**Kick-off: tethered survey ROV with a pipe-tracker boom**

A contractor that lays and inspects pipelines and power cables in fjords needs a remotely operated vehicle. It must find buried metal lines and film exposed ones. The contractor works from its own small vessel, and its technicians must be able to repair the vehicle on board with hand tools. We expect to build three a year.

What it must do:
- Work in sea water down to 100 m, for hours at full power.
- Run from the customer's 300 V DC deck supply, drawing about 5.5 kW, through the customer's 22 mm tether (6 mm² cores, one data pair).
- Search a strip at least 1.6 m wide in one pass, disturbed as little as possible by its own metal.
- Make 0.6 m/s ahead through the water while staying level. It must also climb, dive, turn and move sideways.
- Film the line from both sides with two cameras at least 1.2 m apart. They tilt from straight down to 60 degrees above the horizon.
- Carry a customer instrument at the front, 5 kg in water, which brings its own buoyancy.
- Rise by itself if power fails.

Handling:
- At most 3.4 m long and 1.3 m high without lifting gear, and able to pass a 2.3 m container door.
- At most 220 kg in air.
- Lifted by one crane line at up to twice its weight, hanging within 5 degrees of level over the deck.
- Anything that projects takes a 300 N knock or tag-line pull.
- No propeller may turn while people work on it on deck with the tether live.

This is a mid-priced product: the customer pays for reliability, not for tooling or finish.

We have the usual workshop for welding, machining, sheet metal, plastics and electronics assembly. Foundries, moulders, coaters, cable makers and marine component dealers are within reach.

## Design

**What the sea and the crane ask**

At 100 m the pressure is 1025 × 9.81 × 100 = 1.0 MPa. The vehicle must weigh almost what it displaces, so every kilogram costs buoyancy. A lift at twice the weight of a 185 kg vehicle is 3.6 kN. The tracker wants metal far away, so the search gear goes out in front and everything heavy stays behind it.

**An open frame that floods**

A closed hull would look after its contents but would hide thrusters and connectors from the technician. A frame of bolted plastic plates needs wide panels, which block the jets. I choose 6061-T6 aluminium tube, mostly 40 × 40 × 3, sawn, drilled in a jig and TIG-welded. Three a year justify a jig but no dies. Closed tubes have vents and drains, so the lift does not change with depth. Sleeves are welded in at the bolts, because a bolt would crush a 3 mm wall.

The crane pulls on a yoke with two eyes, 130 mm either side of the middle. If the yoke beam rests freely on its legs, each eye bends it with 1.8 kN × 127 mm = 229 N m. That is about 80 MPa at the eye holes, where welded 6061 bears about 115.

The yoke stands at x = 650, but the centre of mass is estimated at x = 832. On two slings alone the vehicle would hang about 27 degrees nose down in air. A third sling, 940 mm long between two lugs on the top beam, is hooked in for every lift through the air. It brings the hitch to x = 831.

**Five thrusters, and jets that must get out**

Two thrusters push ahead, two up and down, one sideways. All five have the same motor and nozzle, with propellers in two hands.

Upright heave thrusters on these bearers would fail. The aft jet would reach x = 255 where the power housing begins at 220, and the fore jet would hit the nose shelf. Leaning them 25 degrees clears the housing by about 34 mm. The nose bar and the stern tube then cut only about 5 and 16 mm into the edges of the jets. The lean leaves 2 × 240 × cos 25° = 435 N of heave.

The surge pair sits low, at z = 225. If drag acts about 0.55 m up, full thrust lifts the nose with 480 × 0.325 = 156 N m. The heave pair counters this with about 120 N each, half its thrust. Because of the lean, that also pushes back with 2 × 120 × sin 25° = 101 N, so about 380 N remains for speed.

**Getting 240 N from one motor**

The propeller is 166 mm across in a 170 mm throat. With a 50 mm hub, 240 N in a nozzle takes about 240^1.5 / (2 × √(1025 × 0.0197)) = 414 W even without losses. The motor gives 4.6 N m at 1,900 rpm, or 915 W, so the thruster must reach 45% of the ideal.

A small geared motor would add a gearbox to seal and service. A frameless motor drives the shaft directly. Two 6202 bearings take the thrust both ways, and a third bearing floats in the tail.

A dry motor would put the full 1.0 MPa across its shaft seal. I fill it with oil instead. A spring and a rolling diaphragm keep the oil 0.03 to 0.08 bar above the sea, and the piston's stem shows what oil is left. Housings are turned aluminium, nozzles turned acetal, and propellers milled.

**Dry rooms for three kinds of electronics**

One large housing would mix 300 V drives with the tracker's weak signals, and one leak would end the job. So power, control and tracker are separate.

- The power pod is a 220 × 6 tube. By the usual formula for short thin tubes it buckles near 8 MPa.
- Three small housings are 135 × 5 tube. All tube caps have two O-rings and come off with levers.
- The control box needs a flat tray and many connectors. Cut from solid it would start as a 93 kg block, so it is sand-cast in A356 and then milled. Two ribs divide the 12 mm lid into bays of about 250 × 175. If the ribs held it all along, stress there would be about 0.46 × (175/12)² × 1.0 = 98 MPa. Each rib has an 80 mm cable way in its middle, so the lid may bear more. The cast floor sees much the same, so this box has the smallest margin.

Drives and converter lose about 150 W, too much for still air in a closed tube. Two sprung aluminium wedges, 490 mm long, join the edges of the pod's tray to its wall.

**A boom that the coils cannot see**

Three search panels of 590 mm at a pitch of 605 cover 1,800 mm. Aluminium members beside them would answer every pulse, so the boom is phenolic laminate tube, 45 × 4, with PVC panels on nylon studs.

Two plain cantilevers would droop. With 113 N each at 1,065 mm, a stiffness of 7 GPa and I = 1.09 × 10⁵ mm⁴, the droop is about 60 mm, and the stud heads under the panels are only 19 mm above the skids' underside. A strut from the top beam to each tip makes a triangle. The nearest large metal is the fore propeller, about 365 mm behind the panels. Stainless tip bolts and coil connectors remain close by and give a constant signal, so the tracker is nulled in open water, away from any line, before each search.

**Looking at the pipe from both sides**

Outriggers of 50 × 50 × 3 tube put the cameras 1,342 mm apart. A head of about 1.8 kg, at most 0.1 m off its axis, needs 1.8 N m in air. A worm gear motor gives 3.5 N m and holds without a brake. Travel is from 5 degrees behind straight down to 5 short of straight up, with hard stops 3 degrees beyond the lower limit and 13 beyond the upper.

**Lift where weight is**

A foam pack of 130 kg/m³ with the same lift would take 44 litres on top, among slings and cameras. Bought net floats displace 6.4 kg and weigh 1.5, so eight lift about 39 kg. They go wherever trim needs them. The stern pair is banded to a housing, because a rope alone would let it swing into the aft jet.

**Leads that must not be crossed or sucked in**

Tether, thruster and 24 V connectors have three shells that do not mate with each other. Each thruster has one lead. Leads are tied to the frame so that no free length reaches a propeller. The tether is seized to the lifting line, and its tail hangs slack, so the plug takes no pull.

**Building and mending it**

Weld and paint the frame. Build, fill and bleed the thrusters on the bench, and vacuum-test the housings. Bolt in thrusters, then pod, box and yoke floats, then outriggers, small housings, stern floats and boom. Plug in and tie the leads last, then trim in a tank. A thruster comes out after two cap screws and one plug, but the aft heave thruster needs a surge thruster out of its way first. The box lid slides out forward under the top beam.

**Check against the brief**

- Depth 100 m: calculated, except for the box lid over the cable ways, which has still to be worked out; pressure tests to be done, the cast box first, then the tilt units, where the sea pushes the shaft inward with 177 N.
- Supply: draw met. Five drives at 3.4 A and the 24 V converter take about 5.5 kW. Rated thrust isn't shown: 915 W at the shaft from 300 × 3.4 = 1,020 W asks 90% of drive and motor together, before any loss in the tether. With every motor at peak the vehicle would draw 38.4 A, so each drive is set to take no more than 3.4 A. The motor's losses and the voltage drop in the tether, whose length the buyer must give, have to be worked out and then tested.
- Full power for hours: pod temperature to be tested.
- Strip: met, 1.8 m. Disturbance by the boom's own bolts: to be tested.
- 0.6 m/s: to be tested; 380 N suffices for a drag area up to 2.0 m². While levelling at full surge, about half the heave thrust is left. The panels' drag limits level dives to an estimated 0.4 m/s.
- Climbing, diving, turning and moving sideways: each has its thrusters; to be tested in the tank.
- Cameras: met, 1.34 m apart, up to 85 degrees above the horizon.
- Instrument: place and lanyard loop provided, but the shelf has no bolt holes for it yet; the buyer must be asked for its hole pattern. Trim to be tested with it.
- Rises by itself: estimated 1.2 kg light, still without the weight of the camera guards. They could use all of that up, so trim lead must come off to make up for them; to be tested in the tank.
- Size: met, about 3.0 × 2.0 × 1.14 m with the cameras at their highest; the height is to be checked again with their guards on.
- Mass: met by estimate, 185 kg, or about 191 with oil and leads.
- Lift at twice the weight: about 80 MPa in the yoke beam against 115. The forward lean of the slings also bends the yoke legs at their feet, which must be calculated first; a proof lift is to be done.
- Level lift: by calculation, only with the nose sling; to be tested. The two yoke slings then lean forward and pass the fore yoke float by only about 9 mm.
- 300 N knock: missed at the camera heads. On the back of a camera, 166 mm from the tilt axis, it puts 50 N m on a gear motor rated at 3.5. A tube guard bolted to each outrigger, outside the head's sweep, must take the knock instead; its shape has to be worked out so that it stays out of the picture and below 1.3 m. The model below still lacks these guards, and it can't be released for building until they are in. An outrigger sees about 32 MPa. A sideways pull on the tag-line eye at its end, 100 mm from the weld, would give 300 N × 100 mm / 269 mm³ = 112 MPa in 6.35 mm plate, which leaves hardly any margin. If the eye tears off, the hanging vehicle swings free, so its plate is 10 mm thick: 300 N × 100 mm / 667 mm³ = 45 MPa. The arm's 3 mm wall behind the weld has still to be checked. The boom is soft sideways and may swing 0.1 m or more; to be tested. If its two members share the knock, they see 300 N × 1,540 mm / (2 × 4,860 mm³) = 48 MPa at the posts; the laminate's wet strength is needed from its maker.
- Safe on deck: not yet met if the wiring fails. Either of two switches in series takes the torque off all five drives, but their enable core shares the top box lead with 24 V, and a short between the two would bypass both. That circuit must be changed before release: the control board has to send pulses through the switches, and a relay in the pod may enable the drives only while it receives them, since a short to 24 V gives no pulses. The nozzles have no grilles, so with the service switch alone safety would rest on somebody turning it off. Beside it on the front of the top box hangs a float switch, whose ball drops when the vehicle leaves the water; the thrusters can't be tried on deck. Afloat, the ball lies over 0.3 m deep. A pressure switch, even at the skids, would see only 1025 × 9.81 × 1.0 = 0.1 bar there, about as much as the weather changes the air's pressure. A ball that is jammed or held up leaves only the service switch, so that is still turned off before any work. The ball lifts with about 0.3 N, and a climb at more than about 0.7 m/s would press it down and stop the thrusters; to be tested in the tank.
- Repair on board: met for changing thrusters, housings and leads, with hand tools. An opened thruster also needs an oil pump, and its bonded motor is workshop work.
- Cost: not costed.

design.py (build123d, millimetres) builds the pieces and their assembly, and ends with product, the parts list, where each made piece names the folder of its shop programs. Its other words: bodies: what moves as one, the first standing still; joins: how the copies of a body hold; joints: a tree, each at 0 in the pose drawn; flexible: thin and springy; cables: drawn only; order: each copy with the way it comes from, and how far; show: about six seconds of the product at work; yearly: how many are made in a year; spec: the ratings, loads, sizes and flows of such a product; drives: what moves each axis; tools: tool points with their payload; balances: it walks, flies, swims or balances. Part 1 of 5:

FILE: design.py
"""Tethered survey ROV: an open aluminium frame with five ducted thrusters, two tilting camera heads on outriggers
and a plastic boom that carries three pipe-tracker coils. x points to the boom, +y to port, z up."""

import math

from build123d import *


# Threads and holes
PORT = 12.7  # 1/2-20 UNF, the thread of wet-mate bulkhead connectors
MOTOR_PORT, TETHER_PORT = 16, 24  # M16 x 1.5 and M24 x 1.5, the threads of the two sizes of 300 V connector
PITCH = {3: 0.5, 4: 0.7, 5: 0.8, 6: 1, 8: 1.25, 12: 1.75, PORT: 1.27, MOTOR_PORT: 1.5, TETHER_PORT: 1.5}
CLEAR = {3: 3.4, 4: 4.5, 5: 5.5, 6: 6.6, 8: 9, 12: 13}
PORT_SEAT_D, MOTOR_SEAT_D = 24, 26  # spot faces under the connectors' seals
LEAD_IN = 0.5  # chamfer on spigots and bores
RING_RAMP, RING_RAMP_L = 30, 2  # angle and length of the cone that leads an O-ring into its bore
RING_FLARE = RING_RAMP_L * math.tan(math.radians(RING_RAMP))
SLIP, GRIP = 0.06, 0.02  # play of a spigot in its bore; interference of a bearing in its seat (N7)
FLOATING, JOURNAL = 0.02, 0.01  # play of a bearing that slides in its seat (G7); interference on its shaft (m5)
PASSING = 0.03  # a shaft is this much thinner where a bearing or hub slides over it
PLATE, SHEET, TRAY_SHEET, CHEEK = 6.35, 3.04, 4.76, 9.53

# Welded frame
TUBE, WALL, CORNER = 40, 3, 4  # square tube
FRAME_W = 750
SIDE_Y = (FRAME_W - TUBE) / 2  # middle of skids, uprights and rails
INSIDE_W = FRAME_W - 2 * TUBE
SKID_L, SKID_H, SKID_NOSE = 1260, 60, 30  # the nose is cut back by this angle
SKID_FLOOD_X, SKID_FLOOD_D = (55, 530, 835), 10
FLOOD_D, FLOOD_IN, FLOOD_ASIDE = 6, 25, 13  # every closed tube has a hole at its highest and at its lowest place
UPRIGHT_X = (25, 495, 800)
RACK_TOP = 550
RACK_Z = RACK_TOP - TUBE / 2
UPRIGHT_L = RACK_TOP - TUBE - SKID_H
FLOOR_Z = SKID_H - TUBE / 2
POST, POST_X, POST_Y, POST_TOP = 70, 1205, 345, 770
POST_FLOOD_Z = (140, 260, RACK_Z, 600, 720)
RAIL_X = UPRIGHT_X[0] - TUBE / 2
RAIL_L = POST_X - POST / 2 - RAIL_X
CROSS_HOLE_Y = 200  # bolts of ballast and top box
SLEEVE = {6: (12, 2.5), 8: (14, 2.5), 12: (20, 3.5)}  # bolt: diameter and wall of the sleeve that keeps it from crushing a tube
BEAM_W, BEAM_H = 100, 50
BEAM_X = POST_X + POST / 2 - BEAM_W / 2
BEAM_L = 2 * POST_Y + POST - 2 * CHEEK  # between its end plates, which carry the struts
NOSE_L, NOSE_Y = 180, 330
NOSE_X = POST_X + POST / 2
SHELF_L, SHELF_W = 168, 688
LOOP_X, LOOP_Y, LOOP_W, LOOP_H = 1270, -70, 100, 60  # wire loop on the shelf
LUG_W, LUG_H, LUG_R = 76, 40, 20  # base, height of the hole, head radius
ARM, ARM_X, ARM_TOP = 50, 165, 812  # outrigger arms and the stern beam under them
ARM_FROM, ARM_TO, ARM_BOLT_Y = 5, 985, (80, 300)
HORN_L, HORN_R, HORN_T, HORN_IN = 100, 10, 10, 12  # the eye for a tag line, aft of each arm's end; its thickness bears a sideways pull
STERN_POST_L = ARM_TOP - 2 * ARM - RACK_TOP
YOKE_X, YOKE_TOP, YOKE_LEAN, YOKE_LEG_T = 650, 760, 30, 30  # lifting yoke; its legs lean in by this angle
YOKE_LEG_L = (YOKE_TOP - TUBE - RACK_TOP) / math.cos(math.radians(YOKE_LEAN))
YOKE_L = 2 * (SIDE_Y - (YOKE_TOP - TUBE / 2 - RACK_TOP) * math.tan(math.radians(YOKE_LEAN))) + YOKE_LEG_T / math.cos(math.radians(YOKE_LEAN))
EYE_Y, SLING_LUG_Y = 130, 70  # sling points on the yoke and on the top beam
SPINE_L, TOP_FLOAT_REACH = 185, 172  # stubs on the yoke, and the floats on them from its middle
FENDER_UP = 160  # along a yoke leg

# Thrusters. Along the shaft, z = 0 is the motor housing's open end and the propeller lies at +z
SURGE_X, SURGE_Y = 174, 175  # x of the saddles
# The heave thrusters lean apart on the centre line, so that the aft jet passes between stern tube and pod, and the fore one ahead of the shelf.
# With half of their thrust they hold the vehicle level against the moment of the low surge pair at full thrust
HEAVE_CANT, HEAVE_BEARER_Z, BOW_BEARER_Z, BEARER_PLATE = 25, 410, 205, 58
SWAY_X, SWAY_Y = 915, -50  # between the centre of mass and the centre of side drag
SADDLE_T, SADDLE_W, SADDLE_RISE, SADDLE_BOLT, SADDLE_EAR, SADDLE_GAP, SADDLE_AT = 30, 164, 125, 71, 20, 1, 42
SADDLE_RING_D, SADDLE_WEB, SADDLE_FOOT, SADDLE_ROUND = 124, 84, 18, 5.5
WAIST_D, WAIST_L = 100, SADDLE_T + 0.5  # the saddle lies in this waist, whose shoulders take the thrust
MOTOR_D, MOTOR_BARREL, MOTOR_SHOULDER, MOTOR_L = 102, 84, 122, 134  # where the cone begins, where it ends, the nose
MOTOR_NOSE_D, MOTOR_PILOT_D, MOTOR_LIP_D = 62, 40, 18
STATOR_D, STATOR_BORE, STACK, STATOR_AT, END_TURNS = 85, 63, 46, 22, 5.5
ROTOR_D, ROTOR_BORE, ROTOR_L = 61.8, 51, 50
ROTOR_AT = STATOR_AT + (STACK - ROTOR_L) / 2
WINDING_ROOM_D, WINDING_ROOM_END = 82.6, 80
HUB_COLLAR_D, HUB_COLLAR = 56, 3
THRUST_BEARING, TAIL_BEARING, TILT_BEARING = (15, 35, 11, 21.4), (12, 28, 8, 17.1), (15, 32, 9, 20.4)  # ISO 15: 6202, 6001, 6002; bore, outside, width, inner ring
THRUST_AT, TAIL_BEARING_AT = 84, 2
THRUST_END = THRUST_AT + 2 * THRUST_BEARING[2]
WAVE_WASHER = (27.6, 23, 0.3, 1.4)  # outside, bore, sheet, working height; 3.4 high when free
TAIL_SEAT_AT = TAIL_BEARING_AT - WAVE_WASHER[3]
SEAL_D, SEAL_W, SEAL_BORE, BELLOWS_D, BELLOWS_L = 30, 7, 17, 28, 17  # face seal: its ceramic seat, and its sprung bellows as fitted
SEAT_D, SEAT_W, CUP_SQUEEZE = 26, 5.5, 0.8  # the ceramic ring; its rubber cup is this much larger than the bore
BORE_CLIP, SHAFT_CLIP = (37, 1.6, 1.5), (14.3, 1.1, 1)  # DIN 472 and DIN 471: groove diameter, groove width, ring
BELLOWS_AT = THRUST_END + SHAFT_CLIP[2]
SEAL_END = BELLOWS_AT + BELLOWS_L + SEAL_W
SHAFT_D, SHAFT_END_D, SHAFT_COLLAR_D, SHAFT_FROM, SHAFT_SHOULDER, SHAFT_TO = 15, 12, 20, 1, 135, 187
KEY, KEY_L, KEY_AT, KEYSEAT, KEYWAY = 5, 25, 45, 3, 2.3  # DIN 6885 A
DRIVE_PIN, DRIVE_PIN_L, DRIVE_PIN_AT, DRIVE_PIN_HOLE = 4, 24, 142, 3.98
PROP_WASHER_D, PROP_WASHER_T, WASHER_BREAK, SEAT_BREAK = 30, 3, 0.2, 0.3  # the washer spreads the screw's pull from the narrow shoulder over the hub; chamfers of washer and hub
PROP_AT = SHAFT_SHOULDER + PROP_WASHER_T
SEAL_CONE_D, SEAL_CONE_L = 14.4, 2  # leads the bellows onto the shaft
TAIL_L, TAIL_SPIGOT, TAIL_WEB, CHAMBER_D, TAIL_PORT_AT, TAIL_SEAT_R = 34, 10, 6, 66, -19, 49
TAIL_RING, TAIL_GROOVE_D, TAIL_GROOVE_W, TAIL_GROOVE_AT = 2.5, 81, 3.15, 5
OILWAY_D, OILWAY_R, TAIL_THROUGH_D = 10, 24, 22
TAIL_SCREW_R, TAIL_SCREWS = 46.75, 4
RIM_D, RIM_T, RIM_SEAT, DIAPHRAGM_DEPTH, FOLD_LEGS = 78, 3, 2.4, 4, 14  # as filled; the two legs of the fold together
OIL_RESERVE, OIL_SWELL = 16, 8  # stroke in reserve (44 ml), and stroke left for warm oil
PISTON_D, PISTON_T, PISTON_SKIRT, PISTON_SPIGOT_D, PISTON_SPIGOT, PISTON_ROUND = 52, 2.5, FOLD_LEGS, 24, 5, 1.5  # the fold rolls on the skirt over the whole stroke
STEM_D, STEM_GUIDE_D = 12.2, 12.5
SPRING_D, SPRING_WIRE, SPRING_COILS, SPRING_FREE, SPRING_POCKET = 28, 1.6, 4, 52, 32  # holds the oil 0.08 bar over the sea, and 0.03 when nearly spent
PISTON_AT = RIM_T - RIM_SEAT + DIAPHRAGM_DEPTH
SPRING_L = SPRING_POCKET - PISTON_AT - PISTON_T
DOME_L, DOME_ROUND, DOME_SEAT, DOME_SCALLOP_D, DOME_VENT_D, DOME_VENT_R, DOME_VENTS = 42, 30, 6, 12.7, 4, 18.5, 4
DOME_ROOM = PISTON_AT + PISTON_SKIRT + OIL_SWELL
PISTON_L = DOME_L + OIL_RESERVE - PISTON_AT  # the stem shows the oil: it stands out of the dome by the stroke that is left, and never leaves its guide
PROP_D, PROP_PITCH, BLADES, PROP_HUB_D, PROP_L, PROP_ROOT_R = 166, 135, 3, 50, 54, 4.5
BLADE = ((16, 30, 10, 2.4), (40, 48, 7, 1.2), (62, 66, 5, 1), (86, 78, 3, 1))  # radius, chord, thickness in the middle and at the edges
PROP_SLOT = (30, 4.2, 6.5)  # length, width, depth
SPINNER_L, SPINNER_TIP_D, SPINNER_SPIGOT, SPINNER_SEAT, SPINNER_BORE, SPINNER_LAND = 22, 18, 3, 14, 11, 6
SPIDER_ARMS, SPIDER_ARM_W, SPIDER_PAD_D, SPIDER_SCREW_R, NOZZLE_SCREW_R, SPIDER_ROUND = 3, 7, 14, 25, 95, 6
SPIDER_T = MOTOR_L - MOTOR_SHOULDER
SPIDER_SINK_D, SPIDER_SINK = 7.5, 4.5
NOZZLE_D, NOZZLE_L, THROAT_D, NOZZLE_MOUTH_D, NOZZLE_TAIL_D, NOZZLE_EXIT_D = 204, 80, 170, 182, 178, 173
NOZZLE_BAND, THROAT_END = 16, 48  # where the outside starts to taper, and the inside to widen

# Pressure housings: diameter, wall, length over the caps, flange, and thickness of the flat end
CAN_D, CAN_WALL, CAN_L, CAN_FLANGE, CAN_END = 135, 5, 440, 15, 13
POD_SHIM = 1.6  # washers between the pod's plates and the rails take up the scatter of the welded frame
POD_D, POD_WALL, POD_L, POD_FLANGE, POD_END = 220, 6, INSIDE_W - 2 * (PLATE + POD_SHIM), 20, 15
CAP_SPIGOT, CAP_RIM, SEAL_BORE_L, CAP_SCREW_AT, CAP_SCREWS, CAP_LEAD_IN = 32, 17, 34, 7, 3, 1
SEAL_BORES = {CAN_D: 128, POD_D: 212}  # 3 and 4 over the raw bores, so that an oval extrusion cleans up
MOUTH_RELIEF, MOUTH_L = 1, 11  # the mouth is wider than the free O-rings, which pass the screw holes untouched
PRY_W, PRY_DEPTH, PRY_UNDERCUT = 20, 3.15, 2  # two notches in each tube end, and a groove in the cap, take the levers that draw it
CAP_RING, CAP_GROOVE_DEPTH, CAP_GROOVE_W, CAP_GROOVE_AT, CAP_PLAY = 3.5, 2.75, 4.7, (16, 24), 0.15
CAN_PORT_R, POD_PORT_R = 30, 62
CAP_PORTS = {  # angle: thread. All 300 V ports are in the cap that carries the pod's tray
    "Housing cap": dict.fromkeys((30, 150, 270), PORT),
    "Pod cap": {90: TETHER_PORT} | dict.fromkeys((150, 30, 230, 270, 310), MOTOR_PORT),
    "Pod signal cap": dict.fromkeys((45, 135, 315, 225), PORT),
}
POD_X, POD_Z, POD_BOLT_R = 330, 640, 96
POD_PLATE_X, POD_PLATE_TOP, POD_PLATE_CUT, POD_WINDOW_D, POD_FOOT_BOLT = (-135, 125), 115, 55, 168, 105  # from the pod's axis
CAN_X = {-1: 735, 1: 650}  # middle of the starboard and of the port housing
CAN_OFFSET, STERN_OFFSET, SONAR_OFFSET = (105, -38), (168, -18), (120, 0)  # from the middle of the tube that carries it
CAN_SADDLE_X, STERN_SADDLE_Y, BAND_BESIDE = {-1: (575, 860), 1: (575, 740)}, 130, 24
STANDOFF_T, STANDOFF_FOOT, STANDOFF_SEAT, STANDOFF_SLOT = 25, 40, 14, 28  # housing saddles
STERN_WINDOW_L, STERN_BOLT_WAY_D = 24, 18  # in a stern saddle the slot is a closed window; bolt, washer and key reach it through a hole
BAND_W, BAND_T = 14, 0.8
SONAR_D, SONAR_BODY, SONAR_HEAD, SONAR_TOP = 76, 70, 66, 508
SONAR_SADDLE_Z = (452, 492)  # the band lies between the two

# Trays: width, length, neck, foot, thickness, bend radius, screws across and down. z runs from the cap's floor
CAN_TRAY = (120, 378, 56, 24, TRAY_SHEET, 6, 18, 17)
POD_TRAY = (194, 566, 104, 36, TRAY_SHEET, 6, 40, 26)
DECK_Y = TRAY_SHEET / 2  # a tray lies on a diameter of its tube
TONGUE_W, TONGUE_L, STEADY_AT, STEADY_SCREW_X = 120, 18, 573, 35  # the far end of the pod's tray lies on a steady
STEADY_T, STEADY_PLAY, STEADY_WINDOW, STEADY_WINDOW_Y = 10, 4, (100, 54, 12), -55  # the play lets it pass an oval extrusion
TRAY_NECK_L = 48
# Two wedges between the tapered edges of the pod's tray and the tube lead the drives' heat into the sea. Their travel takes up 1.2 of the bore each way
WEDGE_TAPER, WEDGE_AT, WEDGE_L, WEDGE_W, WEDGE_GROOVE, WEDGE_LIP = 1 / 40, 73, 490, 24, 5, 3
WEDGE_EDGE = POD_TRAY[0] / 2 - (WEDGE_AT - TRAY_NECK_L) * WEDGE_TAPER  # the tray's edge at a wedge's thin end
WEDGE_SPRING_X, WEDGE_POCKET_D, WEDGE_POCKET = 96, 11.5, 50
WEDGE_SPRING_D, WEDGE_SPRING_WIRE, WEDGE_SPRING_COILS, WEDGE_SPRING_FREE = 11, 1.2, 30, 125  # bears on the far cap with 33 N: too little to make the tube oval
WEDGE_SPRING_L = POD_L - POD_END - POD_FLANGE - CAP_SPIGOT - WEDGE_AT - WEDGE_L + WEDGE_POCKET
STUD_FLANGE, EARTH_STUD_L, EARTH_STUD_AT, EARTH_STUD_SPREAD = (10, 1.5), 12, 525, 16  # two earth studs inside the pod's tube; degrees from the top
BOARD_T, BOARD_RISE, BOARD_HOLE_D, BOARD_HOLE_IN, PILLAR_STUD = 1.6, 8, 3.2, 5, 4
FUSE_BOARD, BRANCH_BOARD, COIL_BOARD, CONTROL_BOARD = (150, 150), (56, 110), (90, 150), (150, 120)
BRANCH_PLUGS = {"converter": (0, 46), "top box": (19, 22), "tracker": (19, 2), "survey": (19, -18), "link": (4, -48)}
FUSE_PLUG_X, FUSE_PLUG_Y, COIL_PLUG_X, COIL_PLUG_Y = (-55, -33, -11, 11, 33, 55), 58, 22, 62
CONTROL_PLUGS = {name: (25 * k - 50, y) for y, names in (
    (45, ("supply", "starboard tilt", "starboard camera", "starboard lamp", "service switch")),
    (-45, ("depth sensor", "port tilt", "port camera", "port lamp", "video encoder"))) for k, name in enumerate(names)}
CONTROL_PLUGS |= {f"leak probe {k}": (-68, -8 - 8 * k) for k in (1, 2, 3)}
FUSE_BOARD_AT, CAN_BOARD_AT, CAN_MODULE_AT = 165, 190, 190  # along the tray
DRIVE_BOX, CONVERTER_BOX, SMALL_BOX, BUS_HUB_BOX = (130, 84, 34), (110, 130, 42), (70, 110, 28), (90, 36, 22)  # bought modules
MODULE_FLANGE, MODULE_EAR = 3.5, 14
DRIVE_AT, BUS_HUB_AT, CONVERTER_AT, MODEM_AT = [105 + 104 * k for k in range(5)], 68, 350, 480
MODEM_X, BRANCH_X = 29, -50  # modem and branch board lie side by side
TRAY_SLOT, TRAY_SLOT_AT, BUS_X = (110, 16), 261, 46  # cable way through the pod's tray, and the data bus's lane in it
HARNESS, HARNESS_NOSE, HARNESS_GRIP = (36, 20, 14), (32, 12, 10), 12  # the far cap's connector: socket, the plug's nose, the plug's length outside
HARNESS_AT = {"Housing": 350, "Pod": 556}  # along the tray, a finger's reach inside the tube's mouth
PROBE, PROBE_IN = (20, 8, 3), 9  # leak probe, and its middle from the seal bore

# Top box, about the middle of its underside
BOX_X, BOX_W, BOX_L, BOX_H, BOX_ROUND = 1012, 306, 600, 188, 34
BOX_FLANGE, BOX_OVERHANG, BOX_DRAFT = 22, 16, 2
BOX_WALL, BOX_FLOOR, BOX_RIB, BOX_RIB_Y, BOX_NOTCH = 12, 12, 9, 92, (80, 60)
BOX_FOOT_X, BOX_BOSS_D, BOX_BOSS_H, BOX_FILLET, BOX_PORT_SINK = 90, 30, 26, 4, 2.3
BOX_PORT_Z, BOX_PORT_Y = 100, (-232, -184, -136, -40, 40, 136, 184, 232)  # in the aft wall
BOX_PORT_L, BOX_PORT_BOSS = 13, (24, 34, 5)  # thread; tip, root and height of the cone inside that carries it
SWITCH_Y, SWITCH_Z = -228, 78
FLOAT_SWITCH_Y = -150  # in the fore wall too, as high as the aft ports
LID_T, LID_CHAMFER, LID_SCREW_IN, LID_RING_IN, LID_VENT = 12, 2, 8, 18, (40, -210)
LID_SCREW_X, LID_SCREW_Y = (-60, 60), (-250, -150, -50, 50, 150, 250)
LID_GROOVE = (3.5, 4.8, 2.7)  # cord, width, depth
ENCODER_Y, BOX_TRAY_SPINE, BOX_TRAY_EDGE, BOX_TRAY_SCREW_X = 185, 50, 5, 14  # the tray lies in the notches of both ribs
BOX_TRAY_Z = BOX_H - BOX_NOTCH[1]
BOX_PROBE_X, BOX_PROBE_Y = 98, (-140, 0, 140)  # a leak probe on the floor of each bay

# Tilt units. z runs outboard along the shaft from the gear motor's face, and x points down
TILT_Y, TILT_Z = 600, 870
TILT_W, TILT_TOP, TILT_BODY_END, TILT_ROUND = 92, -120, 35, 8
TILT_FOOT = TILT_Z - ARM_TOP
TILT_COVER_END, TILT_COVER_L, TILT_COVER_FLOOR, TILT_WALL = 40, 51, 13, 14
TILT_RECESS, TILT_RECESS_END, TILT_HOLLOW, TILT_HOLLOW_DEPTH = (60, 40, 6.5), 17, (48, 56, 6.5), 22
TILT_GROOVE = (2, 2.7, 1.55)  # cord, width, depth
TILT_RING_IN, TILT_SCREW_IN, TILT_PORT = 10.5, 5, (-85, 23.5)
TILT_SOCKET, TILT_SOCKET_EAR, TILT_SOCKET_SCREW, TILT_SOCKET_AT = (22, 9, 14), 2, 15, (-78, 21.5)  # the cover's connector, in the body's hollow beside the motor
TILT_FOOT_BOLT = 12
GEARBOX, GEARBOX_X, GEARBOX_HOLES, GEAR_SHAFT_D = (58, 40, 33), -11, (48, 30), 8
MOTOR_PLATE, MOTOR_PLATE_HOLES, MOTOR_BOSS_HOLE = (68, 62, 7), (40, 51), 14
TILT_SHAFT_FROM, TILT_SHAFT_TO, TILT_SET, TILT_SET_AT, TILT_PIN_AT = 4, 70, 6, 10, 55
TILT_SEAL_AT, TILT_SEAL_GROOVE_D, TILT_RELIEF_D = 31.5, 11, 25
ACCESS, ACCESS_DRILL = 8, 6.8  # the set screw goes in through this hole, which also serves the vacuum test
ANGLE_SENSOR, ANGLE_ROTOR_D, ANGLE_EAR, ANGLE_SCREW_Y, ANGLE_POCKET = (22, 5), 12, 2, 15, (40, 56, 8)  # on the back of the gearbox
CRADLE_T, CRADLE_FROM, CRADLE_TO, CRADLE_REACH, CRADLE_CAP = 35, 37, 179, 76, 38
CAMERA_D, CAMERA_L, CAMERA_AT, CAMERA_DROP, LAMP_L, LAMP_AT = 58, 186, 71, 20, 100, 142
CRADLE_SCREW_X, PIVOT_D, PIVOT_L, STOP_D, STOP_L, STOP_R = 9, 10, 36, 6, 24, 16
BRACKET_AT, BRACKET_T, BRACKET_TOP, STOP_SWEEP, STOP_GROOVE = 181, 16, -85, 192, (7, 8)

# Boom
BOOM_D, BOOM_WALL, BOOM_Y, BOOM_Z, BOOM_FROM, BOOM_TO = 45, 4, POST_Y, SKID_H + LUG_H, 838, 2750
BOOM_LUG_X, BOOM_TIP_X, POST_HOLE_D = 875, 2660, 46
STRUT_TOP = Vector(BEAM_X, 0, POST_TOP + BEAM_H + LUG_H)
STRUT_LINE = Vector(BOOM_TIP_X, 0, BOOM_Z) - STRUT_TOP
STRUT_OVER, STRUT_UNDER, STRUT_FLOAT_AT = 260, 30, 1055  # beyond the upper and the lower bolt; the float from the upper one
BUSH_D, BUSH_PLAY, BUSH_FLANGE_D, BUSH_FLANGE, BUSH_BORE = 20, 0.2, 32, 15.5, 12.5
STRUT_Y = BOOM_Y + BOOM_D + BUSH_FLANGE
TRUNNION_FLANGE = STRUT_Y - BOOM_D / 2 - POST_Y - POST / 2
TRUNNION_L = TRUNNION_FLANGE + BOOM_D + 0.5  # the bolt clamps metal only, and the strut has this end play
BAR_D, BAR_WALL, BAR_L, BAR_X = 36, 6, 1780, (1890, 2720)
BAR_Z = BOOM_Z - (BOOM_D + BAR_D) / 2
COIL_L, COIL_W, COIL_T, COIL_ROUND, COIL_PITCH = 950, 590, 15, 40, 605
COIL_WINDOW, COIL_WEB = (355, 460, 120), 74  # length, width, corner radius; the web between the two
COIL_STUD_Y, COIL_PORT_Y = COIL_PITCH - BOOM_Y, 130
WINDING_IN, WINDING_W, WINDING_DEPTH = 18, 10, 8
COIL_BOSS_D, COIL_WELL_D = 56, 28  # the socket's boss, and under it the blind well in which its tails are potted with the winding
STUD_L = 200
TIE_X, TIE_W, TIE_T = (1410, 1640, 1830), 7.6, 1.5  # cable ties on both members
BAR_TIE_Y = 550  # one more on the aft coil bar, to port
LEAD_D, HEAD_LEAD_D, TETHER_TAIL_D = 10, 8, 16
TIE_REACH = math.sqrt(((BOOM_D + LEAD_D) / 2) ** 2 - (LEAD_D / 2) ** 2)  # two leads side by side lie this far from a member's axis
FRAME_TIES = {  # depth and width of the tube; diameter of the leads on its face, how many side by side, and in how many layers
    "Single tie": (TUBE, TUBE, LEAD_D, 1, 1), "Twin tie": (TUBE, TUBE, LEAD_D, 2, 1), "Triple tie": (TUBE, TUBE, LEAD_D, 3, 1),
    "Bundle tie": (TUBE, TUBE, HEAD_LEAD_D, 3, 1), "Hank tie": (ARM, ARM, HEAD_LEAD_D, 2, 3), "Tether tie": (TUBE, TUBE, TETHER_TAIL_D, 1, 1),
}
TETHER_TIE_X = 550  # on the aft float spine, close to the lifting eyes
HANK_R, HANK_Y, HANK_DROOP = 100, 445, {-1: 50, 1: 15}  # spare lead; the place of a hank on its outrigger, and how far it hangs down aft

# Floats and fittings
FLOAT_D, FLOAT_L, FLOAT_ROUND, FLOAT_BORE, FLOAT_WALL, FLOAT_DIMPLE = 200, 245, 78, 14, 8, (42, 20)
ARM_FLOAT_Y, STERN_FLOAT_X = 900, -116
FLOAT_BAND_Y = 100  # a band holds each stern float down on the survey housing, out of the aft heave jet
SMALL_FLOAT_D, SMALL_FLOAT_L, SMALL_FLOAT_ROUND = 130, 104, 38
FENDER_D, FENDER_BORE, FENDER_T = 160, 62, 50
KEEPER_D, KEEPER_FLANGE, KEEPER_L, KEEPER_FLOOR = 78, 6, 30, 8
ROPE_D = 8
BEACON_D, BEACON_H = 64, 62
ALTIMETER_D, ALTIMETER_L, ALTIMETER_X, ALTIMETER_Y = 60, 110, 1340, 260  # looks down between bow thruster and boom member
ANODE, ANODE_X = (120, 40, 19), (280, 1010)
BUTTON_D, BUTTON_H, BUTTON_STUD, BUTTON_STUD_L = 22, 12, 5, 6  # an anode for each housing that its saddles isolate from the frame
FOAM, FOAM_Y = (130, 260, 75), (-175, 90)  # trim foam under the shelf, clear of the altimeter
BALLAST, BALLAST_AT = (40, 120, 30), ((UPRIGHT_X[0], -CROSS_HOLE_Y), (UPRIGHT_X[2], CROSS_HOLE_Y))  # with the foam it floats level and 1.2 kg light

X, Y, Z = Vector(1, 0, 0), Vector(0, 1, 0), Vector(0, 0, 1)
UP, DOWN = (Align.CENTER, Align.CENTER, Align.MIN), (Align.CENTER, Align.CENTER, Align.MAX)
SIDES = (-1, 1)


def at(origin, z=Z, x=None):
    """A place whose z axis points along z."""
    return Location(Plane(origin=origin, z_dir=z, x_dir=x or (X if abs(Vector(z).X) < 0.9 else Y)))


def polar(radius, angle, z=0):
    return Vector(radius * math.cos(math.radians(angle)), radius * math.sin(math.radians(angle)), z)


def circle_of(count, first=0):
    return [first + k * 360 / count for k in range(count)]


def radial(radius, angle, z):
    """A place on a cylinder that looks outward."""
    return at(polar(radius, angle, z), polar(1, angle), Z)


def grid(length, width, x=0):
    return [(x + i * length / 2, j * width / 2) for i in SIDES for j in SIDES]


def bore(diameter, depth):
    """A flat-bottomed hole down from each current place."""
    Cylinder(diameter / 2, depth, align=DOWN, mode=Mode.SUBTRACT)


def blind_thread(size, depth):
    """A tapped hole, drilled three pitches deeper than its thread."""
    bore(size, depth)
    bore(size - PITCH[size], depth + 3 * PITCH[size])


def anode_thread(place):
    """Left bare when the piece is anodised, so that the anode's stud makes contact."""
    with Locations(place):
        blind_thread(BUTTON_STUD, BUTTON_STUD_L + 1.5)


def crosswise(axis, *stations, offset=0):
    """Places that look across a tube that runs along z."""
    return [at(Z * z + Z.cross(axis) * offset, axis) for z in stations]


def cross_holes(axis, diameter, *stations):
    with Locations(*crosswise(axis, *stations)):
        Hole(diameter / 2)


def rims(builder, z, diameter=None):
    """The round edges about the z axis at that height."""
    edges = builder.edges().filter_by(GeomType.CIRCLE).filter_by(lambda e: (e.arc_center - Z * z).length < 1e-4)
    return edges.filter_by(lambda e: diameter is None or abs(2 * e.radius - diameter) < 1e-4)


def step(diameter, z0, z1, mode=Mode.ADD):
    """One diameter of a turned piece, between two heights."""
    with Locations((0, 0, z0)):
        Cylinder(diameter / 2, z1 - z0, align=UP, mode=mode)


def ring_ramp(diameter, z):
    """Flares the mouth at z of a bore that runs toward +z."""
    with Locations((0, 0, z)):
        Cone(diameter / 2 + RING_FLARE, diameter / 2, RING_RAMP_L, align=UP, mode=Mode.SUBTRACT)


def groove(floor_d, outer_d, z0, width):
    extrude(ring_section(outer_d + 2, floor_d, Plane.XY.offset(z0)), amount=width, mode=Mode.SUBTRACT)


def ring_section(outer_d, inner_d, plane=Plane.XY):
    with BuildSketch(plane) as section:
        Circle(outer_d / 2)
        Circle(inner_d / 2, mode=Mode.SUBTRACT)
    return section.sketch


def box_section(width, height, wall=WALL, corner=CORNER, plane=Plane.XY):
    with BuildSketch(plane) as section:
        RectangleRounded(width, height, corner)
        RectangleRounded(width - 2 * wall, height - 2 * wall, corner - wall, mode=Mode.SUBTRACT)
    return section.sketch


def mitre(z, angle, keep):
    """Cuts a tube through its axis at z; the cut rises by the angle toward +y."""
    split(bisect_by=Plane((0, 0, z), z_dir=(0, -math.sin(math.radians(angle)), math.cos(math.radians(angle)))), keep=keep)


# ---------------------------------------------------------------- Frame. Each tube runs along z from 0

SWAY_BEARER_X = SWAY_X - SADDLE_BOLT - TUBE / 2
SWAY_BEARER_L = BOX_X + BOX_FOOT_X + TUBE / 2 - SWAY_BEARER_X
HEAVE_BEARER_L, BOW_BEARER_L = INSIDE_W - 2 * SHEET, 2 * POST_Y - POST
RAIL_HOLES_X = sorted({POD_X - POD_FOOT_BOLT, POD_X + POD_FOOT_BOLT, *CAN_SADDLE_X[-1], *CAN_SADDLE_X[1]})
TILT_FEET = ((SHEET + TILT_BODY_END) / 2, BRACKET_AT + BRACKET_T / 2)


def pairs(middle, *offsets):
    """Stations to both sides of the middle, and to both sides of each of those for a further offset."""
    return [station for side in SIDES for station in pairs(middle + side * offsets[0], *offsets[1:])] if offsets else [middle]


SLEEVES = {  # piece: bolt, length
    "Floor sleeve": (8, TUBE), "Rack sleeve": (8, TUBE), "Beam sleeve": (8, ARM), "Leg sleeve": (8, YOKE_LEG_T),
    "Yoke sleeve": (12, TUBE), "Float sleeve": (12, ARM), "Foot sleeve": (6, ARM),
}
BOLT_HOLES = {  # tube: the sleeves in it and their places
    "Skid": {"Floor sleeve": crosswise(X, *ANODE_X)},
    "Floor tube": {"Floor sleeve": crosswise(Y, *pairs(INSIDE_W / 2, CROSS_HOLE_Y))},
    "Rack tube": {"Rack sleeve": crosswise(Y, *pairs(INSIDE_W / 2, CROSS_HOLE_Y))},
    "Sway bearer": {"Rack sleeve": crosswise(Y, *pairs(SWAY_X - SWAY_BEARER_X, SADDLE_BOLT))},
    "Surge bearer": {"Floor sleeve": crosswise(Y, *pairs(SIDE_Y, SURGE_Y, SADDLE_BOLT))},
    "Sonar upright": {"Floor sleeve": crosswise(Y, *[z - SKID_H for z in SONAR_SADDLE_Z])},
    "Side rail": {"Rack sleeve": crosswise(X, *[x - RAIL_X for x in RAIL_HOLES_X])},
    "Stern tube": {"Rack sleeve": crosswise(X, *pairs(INSIDE_W / 2, STERN_SADDLE_Y))},
    "Heave bearer": {"Rack sleeve": crosswise(X, *pairs(HEAVE_BEARER_L / 2, SADDLE_BOLT))},
    "Bow bearer": {"Rack sleeve": crosswise(X, *pairs(BOW_BEARER_L / 2, SADDLE_BOLT))},
    "Top beam": {"Beam sleeve": crosswise(Y, BEAM_L / 2)},
    "Stern beam": {"Beam sleeve": crosswise(Y, *[station for y in ARM_BOLT_Y for station in pairs(FRAME_W / 2, y)])},
    "Yoke leg": {"Leg sleeve": crosswise(Y, FENDER_UP)},
    "Yoke beam": {"Yoke sleeve": crosswise(Y, *pairs(YOKE_L / 2, EYE_Y))},
    "Float spine": {"Yoke sleeve": crosswise(Y, TOP_FLOAT_REACH - TUBE / 2)},
    "Outrigger arm": {
        "Beam sleeve": crosswise(Y, *[y - ARM_FROM for y in ARM_BOLT_Y]),
        "Foot sleeve": [place for side in SIDES for place in crosswise(Y, *[TILT_Y + z - ARM_FROM for z in TILT_FEET], offset=side * TILT_FOOT_BOLT)],
        "Float sleeve": crosswise(Y, ARM_FLOAT_Y - ARM_FROM),
    },
}


def sleeve_holes(tube):
    for sleeve, places in BOLT_HOLES[tube].items():
        with Locations(*places):
            Hole(SLEEVE[SLEEVES[sleeve][0]][0] / 2)


def crush_sleeve(size, length):
    diameter, wall = SLEEVE[size]
    with BuildPart() as sleeve:
        extrude(ring_section(diameter, diameter - 2 * wall), amount=length / 2, both=True)
    return sleeve.part


def make_frame_sleeve():
    with BuildPart() as sleeve:
        add(crush_sleeve(*SLEEVES["Floor sleeve"]))
    return sleeve.part


def make_beam_sleeve():
    with BuildPart() as sleeve:
        add(crush_sleeve(*SLEEVES["Beam sleeve"]))
    return sleeve.part


def make_leg_sleeve():
    with BuildPart() as sleeve:
        add(crush_sleeve(*SLEEVES["Leg sleeve"]))
    return sleeve.part


def make_yoke_sleeve():
    with BuildPart() as sleeve:
        add(crush_sleeve(*SLEEVES["Yoke sleeve"]))
    return sleeve.part


def make_float_sleeve():
    with BuildPart() as sleeve:
        add(crush_sleeve(*SLEEVES["Float sleeve"]))
    return sleeve.part


def make_foot_sleeve():
    with BuildPart() as sleeve:
        add(crush_sleeve(*SLEEVES["Foot sleeve"]))
    return sleeve.part


def make_skid():
    with BuildPart() as skid:
        extrude(box_section(TUBE, SKID_H), amount=SKID_L + SKID_H)
        mitre(SKID_L, SKID_NOSE, Keep.BOTTOM)
        cross_holes(X, SKID_FLOOD_D, *SKID_FLOOD_X)
        cross_holes(Y, SKID_FLOOD_D, *UPRIGHT_X, POST_X)  # drain the uprights and the post
        sleeve_holes("Skid")
    return skid.part


def flooded_tube(length, upward=X):
    with BuildPart() as tube:
        extrude(box_section(TUBE, TUBE), amount=length)
        cross_holes(upward, FLOOD_D, FLOOD_IN, length - FLOOD_IN)
    return tube.part


def make_upright():
    with BuildPart() as upright:
        add(flooded_tube(UPRIGHT_L))
    return upright.part


def make_sonar_upright():
    with BuildPart() as upright:
        extrude(box_section(TUBE, TUBE), amount=UPRIGHT_L)
        cross_holes(X, FLOOD_D, FLOOD_IN, sum(SONAR_SADDLE_Z) / 2 - SKID_H)
        sleeve_holes("Sonar upright")
    return upright.part


def make_stern_post():
    with BuildPart() as post:
        add(flooded_tube(STERN_POST_L))
    return post.part


def make_nose_rail():
    with BuildPart() as rail:
        add(flooded_tube(NOSE_L))
    return rail.part


def make_nose_bar():
    with BuildPart() as bar:
        add(flooded_tube(2 * NOSE_Y - TUBE, Y))
    return bar.part


def make_cross_tube():
    with BuildPart() as tube:
        add(flooded_tube(INSIDE_W, Y))
        sleeve_holes("Floor tube")
    return tube.part


def make_stern_tube():
    with BuildPart() as tube:
        add(flooded_tube(INSIDE_W, Y))
        sleeve_holes("Stern tube")
    return tube.part


def canted_tube(length):
    """It lies on a slant, so its holes are next to the corners."""
    with BuildPart() as tube:
        extrude(box_section(TUBE, TUBE), amount=length)
        with Locations(*[place for side in SIDES for place in crosswise(Y, FLOOD_IN, length - FLOOD_IN, offset=side * FLOOD_ASIDE)]):
            Hole(FLOOD_D / 2)
    return tube.part


def make_heave_bearer():
    with BuildPart() as tube:
        add(canted_tube(HEAVE_BEARER_L))
        sleeve_holes("Heave bearer")
    return tube.part


def make_bearer_plate():
    """Closes the end of the heave bearer, whose corners are wider than the upright."""
    with BuildPart() as plate:
        with BuildSketch():
            RectangleRounded(BEARER_PLATE, BEARER_PLATE, CORNER)
        extrude(amount=SHEET)
    return plate.part


def make_surge_bearer():
    with BuildPart() as tube:
        extrude(box_section(TUBE, TUBE), amount=2 * SIDE_Y)
        sleeve_holes("Surge bearer")
    return tube.part


def make_bow_bearer():
    with BuildPart() as tube:
        add(canted_tube(BOW_BEARER_L))
        sleeve_holes("Bow bearer")
    return tube.part


def make_sway_bearer():
    with BuildPart() as tube:
        extrude(box_section(TUBE, TUBE), amount=SWAY_BEARER_L)
        sleeve_holes("Sway bearer")
    return tube.part


def make_side_rail():
    with BuildPart() as rail:
        extrude(box_section(TUBE, TUBE), amount=RAIL_L)
        cross_holes(Y, FLOOD_D, *[x - RAIL_X for x in (*UPRIGHT_X, ARM_X, YOKE_X)])  # vent the uprights, drain stern post and yoke leg
        sleeve_holes("Side rail")
    return rail.part


def make_front_post():
    with BuildPart() as post:
        extrude(box_section(POST, POST), amount=POST_TOP - SKID_H)
        cross_holes(X, POST_HOLE_D, BOOM_Z - SKID_H)  # the lower boom member passes through
        cross_holes(Y, SKID_FLOOD_D, *[z - SKID_H for z in POST_FLOOD_Z])
    return post.part


def make_top_beam():
    with BuildPart() as beam:
        extrude(box_section(BEAM_W, BEAM_H), amount=BEAM_L)
        cross_holes(Y, SKID_FLOOD_D, *pairs(BEAM_L / 2, POST_Y))  # vent beam and posts, and drain the beam into them
        sleeve_holes("Top beam")
    return beam.part


def make_skid_end_plate():
    with BuildPart() as plate:
        with BuildSketch():
            RectangleRounded(TUBE, SKID_H, CORNER)
            Circle(SKID_FLOOD_D / 2, mode=Mode.SUBTRACT)  # floods the tube
        extrude(amount=SHEET)
    return plate.part


def make_beam_end_plate():
    """Closes the top beam, and rises above it to carry the strut."""
    hole = BEAM_H / 2 + LUG_H
    half = [(BEAM_W / 2, -BEAM_H / 2), (BEAM_W / 2, BEAM_H / 2 + CHEEK), (LUG_R + CHEEK, hole + LUG_R + CORNER)]
    with BuildPart() as plate:
        with BuildSketch() as outline:
            Polygon(*half, *[(-x, y) for x, y in reversed(half)], align=None)
            fillet(outline.vertices().group_by(Axis.Y)[-1], LUG_R)
            fillet(outline.vertices().group_by(Axis.Y)[0], CORNER)
            Circle(SKID_FLOOD_D / 2, mode=Mode.SUBTRACT)  # floods the tube
            with Locations((0, hole)):
                Circle(CLEAR[12] / 2, mode=Mode.SUBTRACT)
        extrude(amount=CHEEK)
    return plate.part


def make_stern_beam():
    with BuildPart() as beam:
        extrude(box_section(ARM, ARM), amount=FRAME_W)
        cross_holes(Y, FLOOD_D, *pairs(FRAME_W / 2, SIDE_Y))  # vent the posts
        sleeve_holes("Stern beam")
    return beam.part


def make_yoke_leg():
    with BuildPart() as leg:
        extrude(box_section(TUBE, YOKE_LEG_T, plane=Plane.XY.offset(-TUBE)), amount=YOKE_LEG_L + 2 * TUBE)
        mitre(0, -YOKE_LEAN, Keep.TOP)
        mitre(YOKE_LEG_L, -YOKE_LEAN, Keep.BOTTOM)
        cross_holes(X, FLOOD_D, FLOOD_IN, YOKE_LEG_L - FLOOD_IN)
        sleeve_holes("Yoke leg")
    return leg.part


def make_yoke_beam():
    with BuildPart() as beam:
        extrude(box_section(TUBE, TUBE, plane=Plane.XY.offset(-TUBE)), amount=YOKE_L + 2 * TUBE)
        mitre(0, YOKE_LEAN, Keep.TOP)
        mitre(YOKE_L, -YOKE_LEAN, Keep.BOTTOM)
        with Locations(*[at((0, -TUBE / 2, z), -Y) for z in pairs(YOKE_L / 2, SIDE_Y - YOKE_LEG_L * math.sin(math.radians(YOKE_LEAN)))]):
            bore(FLOOD_D, WALL)  # vent the legs
        sleeve_holes("Yoke beam")
    return beam.part


def make_float_spine():
    with BuildPart() as spine:
        extrude(box_section(TUBE, TUBE), amount=SPINE_L)
        sleeve_holes("Float spine")
    return spine.part


def make_outrigger_arm():
    with BuildPart() as arm:
        extrude(box_section(ARM, ARM), amount=ARM_TO - ARM_FROM)
        sleeve_holes("Outrigger arm")
    return arm.part


def make_arm_horn():
    with BuildPart() as horn:
        with BuildSketch():
            Polygon((-TUBE / 2, 0), (TUBE / 2, 0), (HORN_R, HORN_L), (-HORN_R, HORN_L), align=None)
            with Locations((0, HORN_L)):
                Circle(HORN_R)
                Circle(CLEAR[8] / 2, mode=Mode.SUBTRACT)
        extrude(amount=HORN_T)
    return horn.part


def make_boom_lug():
    with BuildPart() as lug:
        with BuildSketch() as outline:
            Trapezoid(LUG_W, LUG_H + LUG_R, 75, align=(Align.CENTER, Align.MIN))
            fillet(outline.vertices().group_by(Axis.Y)[-1], LUG_R)
            with Locations((0, LUG_H)):
                Circle(CLEAR[12] / 2, mode=Mode.SUBTRACT)
        extrude(amount=PLATE)
    return lug.part


def make_shelf():
    with BuildPart() as shelf:
        with BuildSketch():
            RectangleRounded(SHELF_L, SHELF_W, 6)
            with Locations((ALTIMETER_X - NOSE_X - NOSE_L / 2, ALTIMETER_Y)):
                Circle(CLEAR[8] / 2, mode=Mode.SUBTRACT)
        extrude(amount=SHEET)
    return shelf.part


def make_pod_plate():
    aft, fore = POD_PLATE_X
    foot = RACK_TOP - TUBE - POD_Z
    with BuildPart() as plate:
        with BuildSketch() as outline:
            Polygon((aft, foot), (fore, foot), (fore, POD_PLATE_TOP - POD_PLATE_CUT), (fore - POD_PLATE_CUT, POD_PLATE_TOP), (aft, POD_PLATE_TOP), align=None)
            fillet(outline.vertices(), 8)
            Circle(POD_WINDOW_D / 2, mode=Mode.SUBTRACT)
            with PolarLocations(POD_BOLT_R, 4, 45):
                Circle(CLEAR[6] / 2, mode=Mode.SUBTRACT)
            with Locations(*[(side * POD_FOOT_BOLT, RACK_Z - POD_Z) for side in SIDES]):
                Circle(CLEAR[8] / 2, mode=Mode.SUBTRACT)
        extrude(amount=PLATE)
    return plate.part


# ---------------------------------------------------------------- Thruster

STATOR_SEAT_D = STATOR_D + 0.05  # bond line
HOUSING_EARTH = at(polar(OILWAY_R, 120, WINDING_ROOM_END), -Z, polar(1, 210))  # left bare when the housing is anodised


def make_motor_housing():
    with BuildPart() as housing:
        with BuildSketch(Plane.XZ):
            Polygon((0, 0), (MOTOR_D / 2, 0), (MOTOR_D / 2, MOTOR_BARREL), (MOTOR_NOSE_D / 2, MOTOR_SHOULDER), (0, MOTOR_SHOULDER), align=None)
        revolve(axis=Axis.Z)
        step(MOTOR_PILOT_D - SLIP, MOTOR_SHOULDER, MOTOR_L)
        groove(WAIST_D, MOTOR_D, SADDLE_AT - WAIST_L / 2, WAIST_L)
        step(STATOR_SEAT_D, 0, STATOR_AT + STACK, Mode.SUBTRACT)
        step(WINDING_ROOM_D, 0, WINDING_ROOM_END, Mode.SUBTRACT)
        step(THRUST_BEARING[1], 0, THRUST_END, Mode.SUBTRACT)
        step(BORE_CLIP[0], THRUST_AT - BORE_CLIP[1], THRUST_AT, Mode.SUBTRACT)
        step(SEAL_D, 0, SEAL_END, Mode.SUBTRACT)
        step(MOTOR_LIP_D, 0, MOTOR_L, Mode.SUBTRACT)
        ring_ramp(STATOR_SEAT_D, 0)
        chamfer(rims(housing, 0, MOTOR_D) + rims(housing, WINDING_ROOM_END, THRUST_BEARING[1]) + rims(housing, THRUST_END, SEAL_D) + rims(housing, MOTOR_L, MOTOR_PILOT_D - SLIP), LEAD_IN)
        with Locations(*[at(polar(TAIL_SCREW_R, a), -Z) for a in circle_of(TAIL_SCREWS, 45)]):
            blind_thread(4, 12)
        with Locations(*[polar(SPIDER_SCREW_R, a, MOTOR_SHOULDER) for a in circle_of(SPIDER_ARMS, 60)]):
            blind_thread(4, 10)
        with Locations(HOUSING_EARTH):
            blind_thread(4, 7)
    return housing.part


TAIL_PORTS = [radial(TAIL_SEAT_R, angle, TAIL_PORT_AT) for angle in (0, 90, 270)]  # lead, oil filler and air bleed
TAIL_PORT_SIZES = ((MOTOR_PORT, MOTOR_SEAT_D), (PORT, PORT_SEAT_D), (PORT, PORT_SEAT_D))
TAIL_ANODE = radial(MOTOR_D / 2, 180, TAIL_PORT_AT)
TAIL_EARTH = at(polar(OILWAY_R, 60, -TAIL_WEB), -Z, polar(1, -50))  # left bare when the tail is anodised


def make_motor_tail():
    with BuildPart() as tail:
        step(MOTOR_D, -TAIL_L, 0)
        step(STATOR_SEAT_D - SLIP, 0, TAIL_SPIGOT)
        groove(TAIL_GROOVE_D, STATOR_D, TAIL_GROOVE_AT - TAIL_GROOVE_W / 2, TAIL_GROOVE_W)
        step(CHAMBER_D, -TAIL_L, -TAIL_WEB, Mode.SUBTRACT)
        step(RIM_D + 0.2, -TAIL_L, RIM_SEAT - TAIL_L, Mode.SUBTRACT)
        step(TAIL_BEARING[1] + FLOATING, TAIL_SEAT_AT, TAIL_SPIGOT, Mode.SUBTRACT)  # the bearing slides here, so that only the thrust pair locates the shaft
        step(TAIL_THROUGH_D, -TAIL_L, TAIL_SEAT_AT, Mode.SUBTRACT)
        chamfer(rims(tail, TAIL_SPIGOT) + rims(tail, -TAIL_L, MOTOR_D), LEAD_IN)
        with PolarLocations(OILWAY_R, 3):
            Hole(OILWAY_D / 2)
        with PolarLocations(TAIL_SCREW_R, TAIL_SCREWS, 45):
            Hole(CLEAR[4] / 2)
        for port, (size, seat) in zip(TAIL_PORTS, TAIL_PORT_SIZES):
            with Locations(port):
                Cylinder(seat / 2, 5, align=UP, mode=Mode.SUBTRACT)
                bore(size, TAIL_SEAT_R - CHAMBER_D / 2 + 2)
        anode_thread(TAIL_ANODE)
        with Locations(TAIL_EARTH):
            blind_thread(4, 7)
    return tail.part


def make_tail_dome():
    with BuildPart() as dome:
        step(MOTOR_D, 0, DOME_L)
        fillet(rims(dome, DOME_L), DOME_ROUND)
        step(CHAMBER_D, 0, DOME_ROOM, Mode.SUBTRACT)
        step(SPRING_D + 0.6, 0, SPRING_POCKET, Mode.SUBTRACT)
        step(STEM_GUIDE_D, 0, DOME_L, Mode.SUBTRACT)
        chamfer(rims(dome, 0), LEAD_IN)
        with PolarLocations(DOME_VENT_R, DOME_VENTS, 45):
            Hole(DOME_VENT_D / 2)  # let the sea in behind the diaphragm
        with Locations((0, 0, DOME_SEAT)), PolarLocations(TAIL_SCREW_R, TAIL_SCREWS, 45):
            Cylinder(DOME_SCALLOP_D / 2, DOME_L, align=UP, mode=Mode.SUBTRACT)
            bore(CLEAR[4], DOME_SEAT)
    return dome.part

def make_compensator_piston():
    with BuildPart() as piston:
        step(PISTON_D, 0, PISTON_SKIRT)
        step(PISTON_D - 2 * PISTON_T, PISTON_T, PISTON_SKIRT, Mode.SUBTRACT)
        step(PISTON_SPIGOT_D, PISTON_T, PISTON_T + PISTON_SPIGOT)
        step(STEM_D, PISTON_T + PISTON_SPIGOT, PISTON_L)
        fillet(rims(piston, 0), PISTON_ROUND)
        chamfer(rims(piston, PISTON_SKIRT, PISTON_D) + rims(piston, PISTON_L), LEAD_IN)
    return piston.part


def make_compensator_spring():
    # drawn as the sleeve that its coils fill
    with BuildPart() as spring:
        extrude(ring_section(SPRING_D, SPRING_D - 2 * SPRING_WIRE), amount=SPRING_L)
    return spring.part


HUB_END = ROTOR_AT + ROTOR_L + HUB_COLLAR


def make_propeller_shaft():
    with BuildPart() as shaft:
        step(SHAFT_END_D + JOURNAL, SHAFT_FROM, TAIL_SPIGOT)
        step(SHAFT_D - PASSING, TAIL_SPIGOT, HUB_END)
        step(SHAFT_COLLAR_D, HUB_END, THRUST_AT)
        step(SHAFT_D + JOURNAL, THRUST_AT, THRUST_END)
        step(SHAFT_D - PASSING, THRUST_END, SHAFT_SHOULDER - SEAL_CONE_L)
        with Locations((0, 0, SHAFT_SHOULDER - SEAL_CONE_L)):
            Cone((SHAFT_D - PASSING) / 2, SEAL_CONE_D / 2, SEAL_CONE_L, align=UP)
        step(SHAFT_END_D - 0.04, SHAFT_SHOULDER, SHAFT_TO)
        chamfer(rims(shaft, SHAFT_FROM) + rims(shaft, SHAFT_TO) + rims(shaft, TAIL_SPIGOT, SHAFT_D - PASSING), LEAD_IN)
        groove(SHAFT_CLIP[0], SHAFT_D, ROTOR_AT - SHAFT_CLIP[1], SHAFT_CLIP[1])
        groove(SHAFT_CLIP[0], SHAFT_D, THRUST_END, SHAFT_CLIP[1])
        with BuildSketch(Plane.YZ.offset(SHAFT_D / 2 - KEYSEAT)), Locations((0, KEY_AT)):
            SlotOverall(KEY_L, KEY, 90)
        extrude(amount=KEY, mode=Mode.SUBTRACT)
        cross_holes(X, DRIVE_PIN_HOLE, DRIVE_PIN_AT)
        with Locations((0, 0, SHAFT_TO)):
            blind_thread(6, 18)
    return shaft.part


def make_rotor_hub():
    with BuildPart() as hub:
        step(ROTOR_BORE - 0.04, 0, ROTOR_L)
        step(HUB_COLLAR_D, ROTOR_L, ROTOR_L + HUB_COLLAR)
        step(SHAFT_D, 0, ROTOR_L + HUB_COLLAR, Mode.SUBTRACT)
        chamfer(rims(hub, 0) + rims(hub, ROTOR_L + HUB_COLLAR), LEAD_IN)
        Box(SHAFT_D / 2 + KEYWAY, KEY, ROTOR_L + HUB_COLLAR, align=(Align.MIN, Align.CENTER, Align.MIN), mode=Mode.SUBTRACT)
    return hub.part


def make_propeller_washer():
    with BuildPart() as washer:
        extrude(ring_section(PROP_WASHER_D, SHAFT_END_D), amount=PROP_WASHER_T)
        chamfer(washer.edges().filter_by(GeomType.CIRCLE), WASHER_BREAK)
    return washer.part


def lens(chord, thickness, edge):
    """Two flat arcs that run into round edges: a foil that is the same ahead and astern."""
    reach, rise = (chord - edge) / 2, (thickness - edge) / 2
    x, y, _ = Vector(reach, 0) + polar(edge / 2, 90 - 2 * math.degrees(math.atan(rise / reach)))
    with BuildSketch() as section:
        with BuildLine():
            for side in SIDES:
                ThreePointArc((side * x, side * y), (0, side * thickness / 2), (-side * x, side * y))
                ThreePointArc((side * x, -side * y), (side * chord / 2, 0), (side * x, side * y))
        make_face()
    return section.sketch


def make_right_propeller():
    with BuildPart() as blade:
        for radius, *section in BLADE:
            with BuildSketch(Plane.YZ.offset(radius)), Locations((0, PROP_L / 2)):
                add(lens(*section), rotation=math.degrees(math.atan(PROP_PITCH / (2 * math.pi * radius))))
        loft()
        Cylinder(PROP_D / 2, PROP_L, align=UP, rotation=(0, 0, 180), mode=Mode.INTERSECT)
    with BuildPart() as propeller:
        Cylinder(PROP_HUB_D / 2, PROP_L, align=UP, rotation=(0, 0, 180))
        with PolarLocations(0, BLADES):
            add(blade.part)
        roots = propeller.edges().filter_by(lambda e: e.geom_type == GeomType.BSPLINE and all(abs(math.hypot((e @ t).X, (e @ t).Y) - PROP_HUB_D / 2) < 0.01 for t in (0, 0.5)))
        fillet(roots, PROP_ROOT_R)
        step(SHAFT_END_D, 0, PROP_L, Mode.SUBTRACT)
        chamfer(rims(propeller, 0) + rims(propeller, PROP_L), SEAT_BREAK)
        with BuildSketch():
            SlotOverall(*PROP_SLOT[:2])  # takes the drive pin
        extrude(amount=PROP_SLOT[2], mode=Mode.SUBTRACT)
    return propeller.part


def make_left_propeller():
    with BuildPart() as propeller:
        add(make_right_propeller())
        mirror(about=Plane.XZ, mode=Mode.REPLACE)
    return propeller.part


def make_propeller_cone():
    with BuildPart() as cone:
        step(PROP_HUB_D, 0, SPINNER_LAND)
        with Locations((0, 0, SPINNER_LAND)):
            Cone(PROP_HUB_D / 2, SPINNER_TIP_D / 2, SPINNER_L - SPINNER_LAND, align=UP)
        step(SHAFT_END_D - 0.1, -SPINNER_SPIGOT, 0)
        chamfer(rims(cone, -SPINNER_SPIGOT), LEAD_IN)
        step(CLEAR[6], -SPINNER_SPIGOT, SPINNER_L, Mode.SUBTRACT)
        step(SPINNER_BORE, SPINNER_SEAT, SPINNER_L, Mode.SUBTRACT)
    return cone.part


def make_nozzle_spider():
    with BuildPart() as spider:
        with BuildSketch() as outline:
            Circle(MOTOR_NOSE_D / 2)
            with PolarLocations(NOZZLE_SCREW_R / 2, SPIDER_ARMS):
                Rectangle(NOZZLE_SCREW_R, SPIDER_ARM_W)
            with PolarLocations(NOZZLE_SCREW_R, SPIDER_ARMS):
                Circle(SPIDER_PAD_D / 2)
            fillet(outline.vertices().filter_by(lambda v: any(abs(abs(Vector(v).cross(polar(1, a)).Z) - SPIDER_ARM_W / 2) < 1e-4 for a in circle_of(SPIDER_ARMS))), SPIDER_ROUND)
            Circle(MOTOR_PILOT_D / 2, mode=Mode.SUBTRACT)
        extrude(amount=SPIDER_T)
        with Locations((0, 0, SPIDER_T)):
            with PolarLocations(SPIDER_SCREW_R, SPIDER_ARMS, 60):
                CounterBoreHole(CLEAR[4] / 2, SPIDER_SINK_D / 2, SPIDER_SINK)
            with PolarLocations(NOZZLE_SCREW_R, SPIDER_ARMS):
                Hole(CLEAR[4] / 2)
    return spider.part


def make_nozzle():
    mouth, throat = (NOZZLE_MOUTH_D / 2, 0), (THROAT_D / 2, NOZZLE_BAND)
    with BuildPart() as nozzle:
        with BuildSketch(Plane.XZ):
            with BuildLine():
                wall = Polyline(mouth, (NOZZLE_D / 2, 0), (NOZZLE_D / 2, NOZZLE_BAND), (NOZZLE_TAIL_D / 2, NOZZLE_L), (NOZZLE_EXIT_D / 2, NOZZLE_L), (THROAT_D / 2, THROAT_END), throat)
                TangentArc(throat, mouth, tangent=wall % 1)  # bell mouth
            make_face()
        revolve(axis=Axis.Z)
        fillet(rims(nozzle, 0, NOZZLE_D), 3)
        with Locations(*[at(polar(NOZZLE_SCREW_R, a), -Z) for a in circle_of(SPIDER_ARMS)]):
            blind_thread(4, 15)
    return nozzle.part


def half_collar(foot):
    """Half a ring with two ears, on the -x side of the motor's axis; the saddle adds a web and a foot."""
    with BuildSketch() as outline:
        Circle(SADDLE_RING_D / 2)
        Rectangle(2 * (SADDLE_GAP + SADDLE_EAR), SADDLE_W)
        if foot:
            Rectangle(SADDLE_RISE, SADDLE_WEB, align=(Align.MAX, Align.CENTER))
            with Locations((-SADDLE_RISE, 0)):
                Rectangle(SADDLE_FOOT, SADDLE_W, align=(Align.MIN, Align.CENTER))
        with Locations((-SADDLE_GAP, 0)):
            Rectangle(SADDLE_W, SADDLE_W, align=(Align.MIN, Align.CENTER), mode=Mode.SUBTRACT)
        fillet(outline.vertices().filter_by(lambda v: 1 < abs(v.Y) < SADDLE_BOLT and v.X < -SADDLE_EAR), SADDLE_ROUND)
        Circle(WAIST_D / 2, mode=Mode.SUBTRACT)
    return outline.sketch


def saddle_holes(diameter, x, depth):
    with Locations(*[at((x, side * SADDLE_BOLT, SADDLE_T / 2), X) for side in SIDES]):
        bore(diameter, depth)


def make_thruster_saddle():
    with BuildPart() as saddle:
        extrude(half_collar(foot=True), amount=SADDLE_T)
        saddle_holes(8, -SADDLE_GAP, SADDLE_EAR)
        saddle_holes(CLEAR[8], SADDLE_FOOT - SADDLE_RISE, SADDLE_FOOT)
    return saddle.part


def make_saddle_cap():
    with BuildPart() as cap:
        extrude(half_collar(foot=False), amount=SADDLE_T)
        saddle_holes(CLEAR[8], -SADDLE_GAP, SADDLE_EAR)
    return cap.part
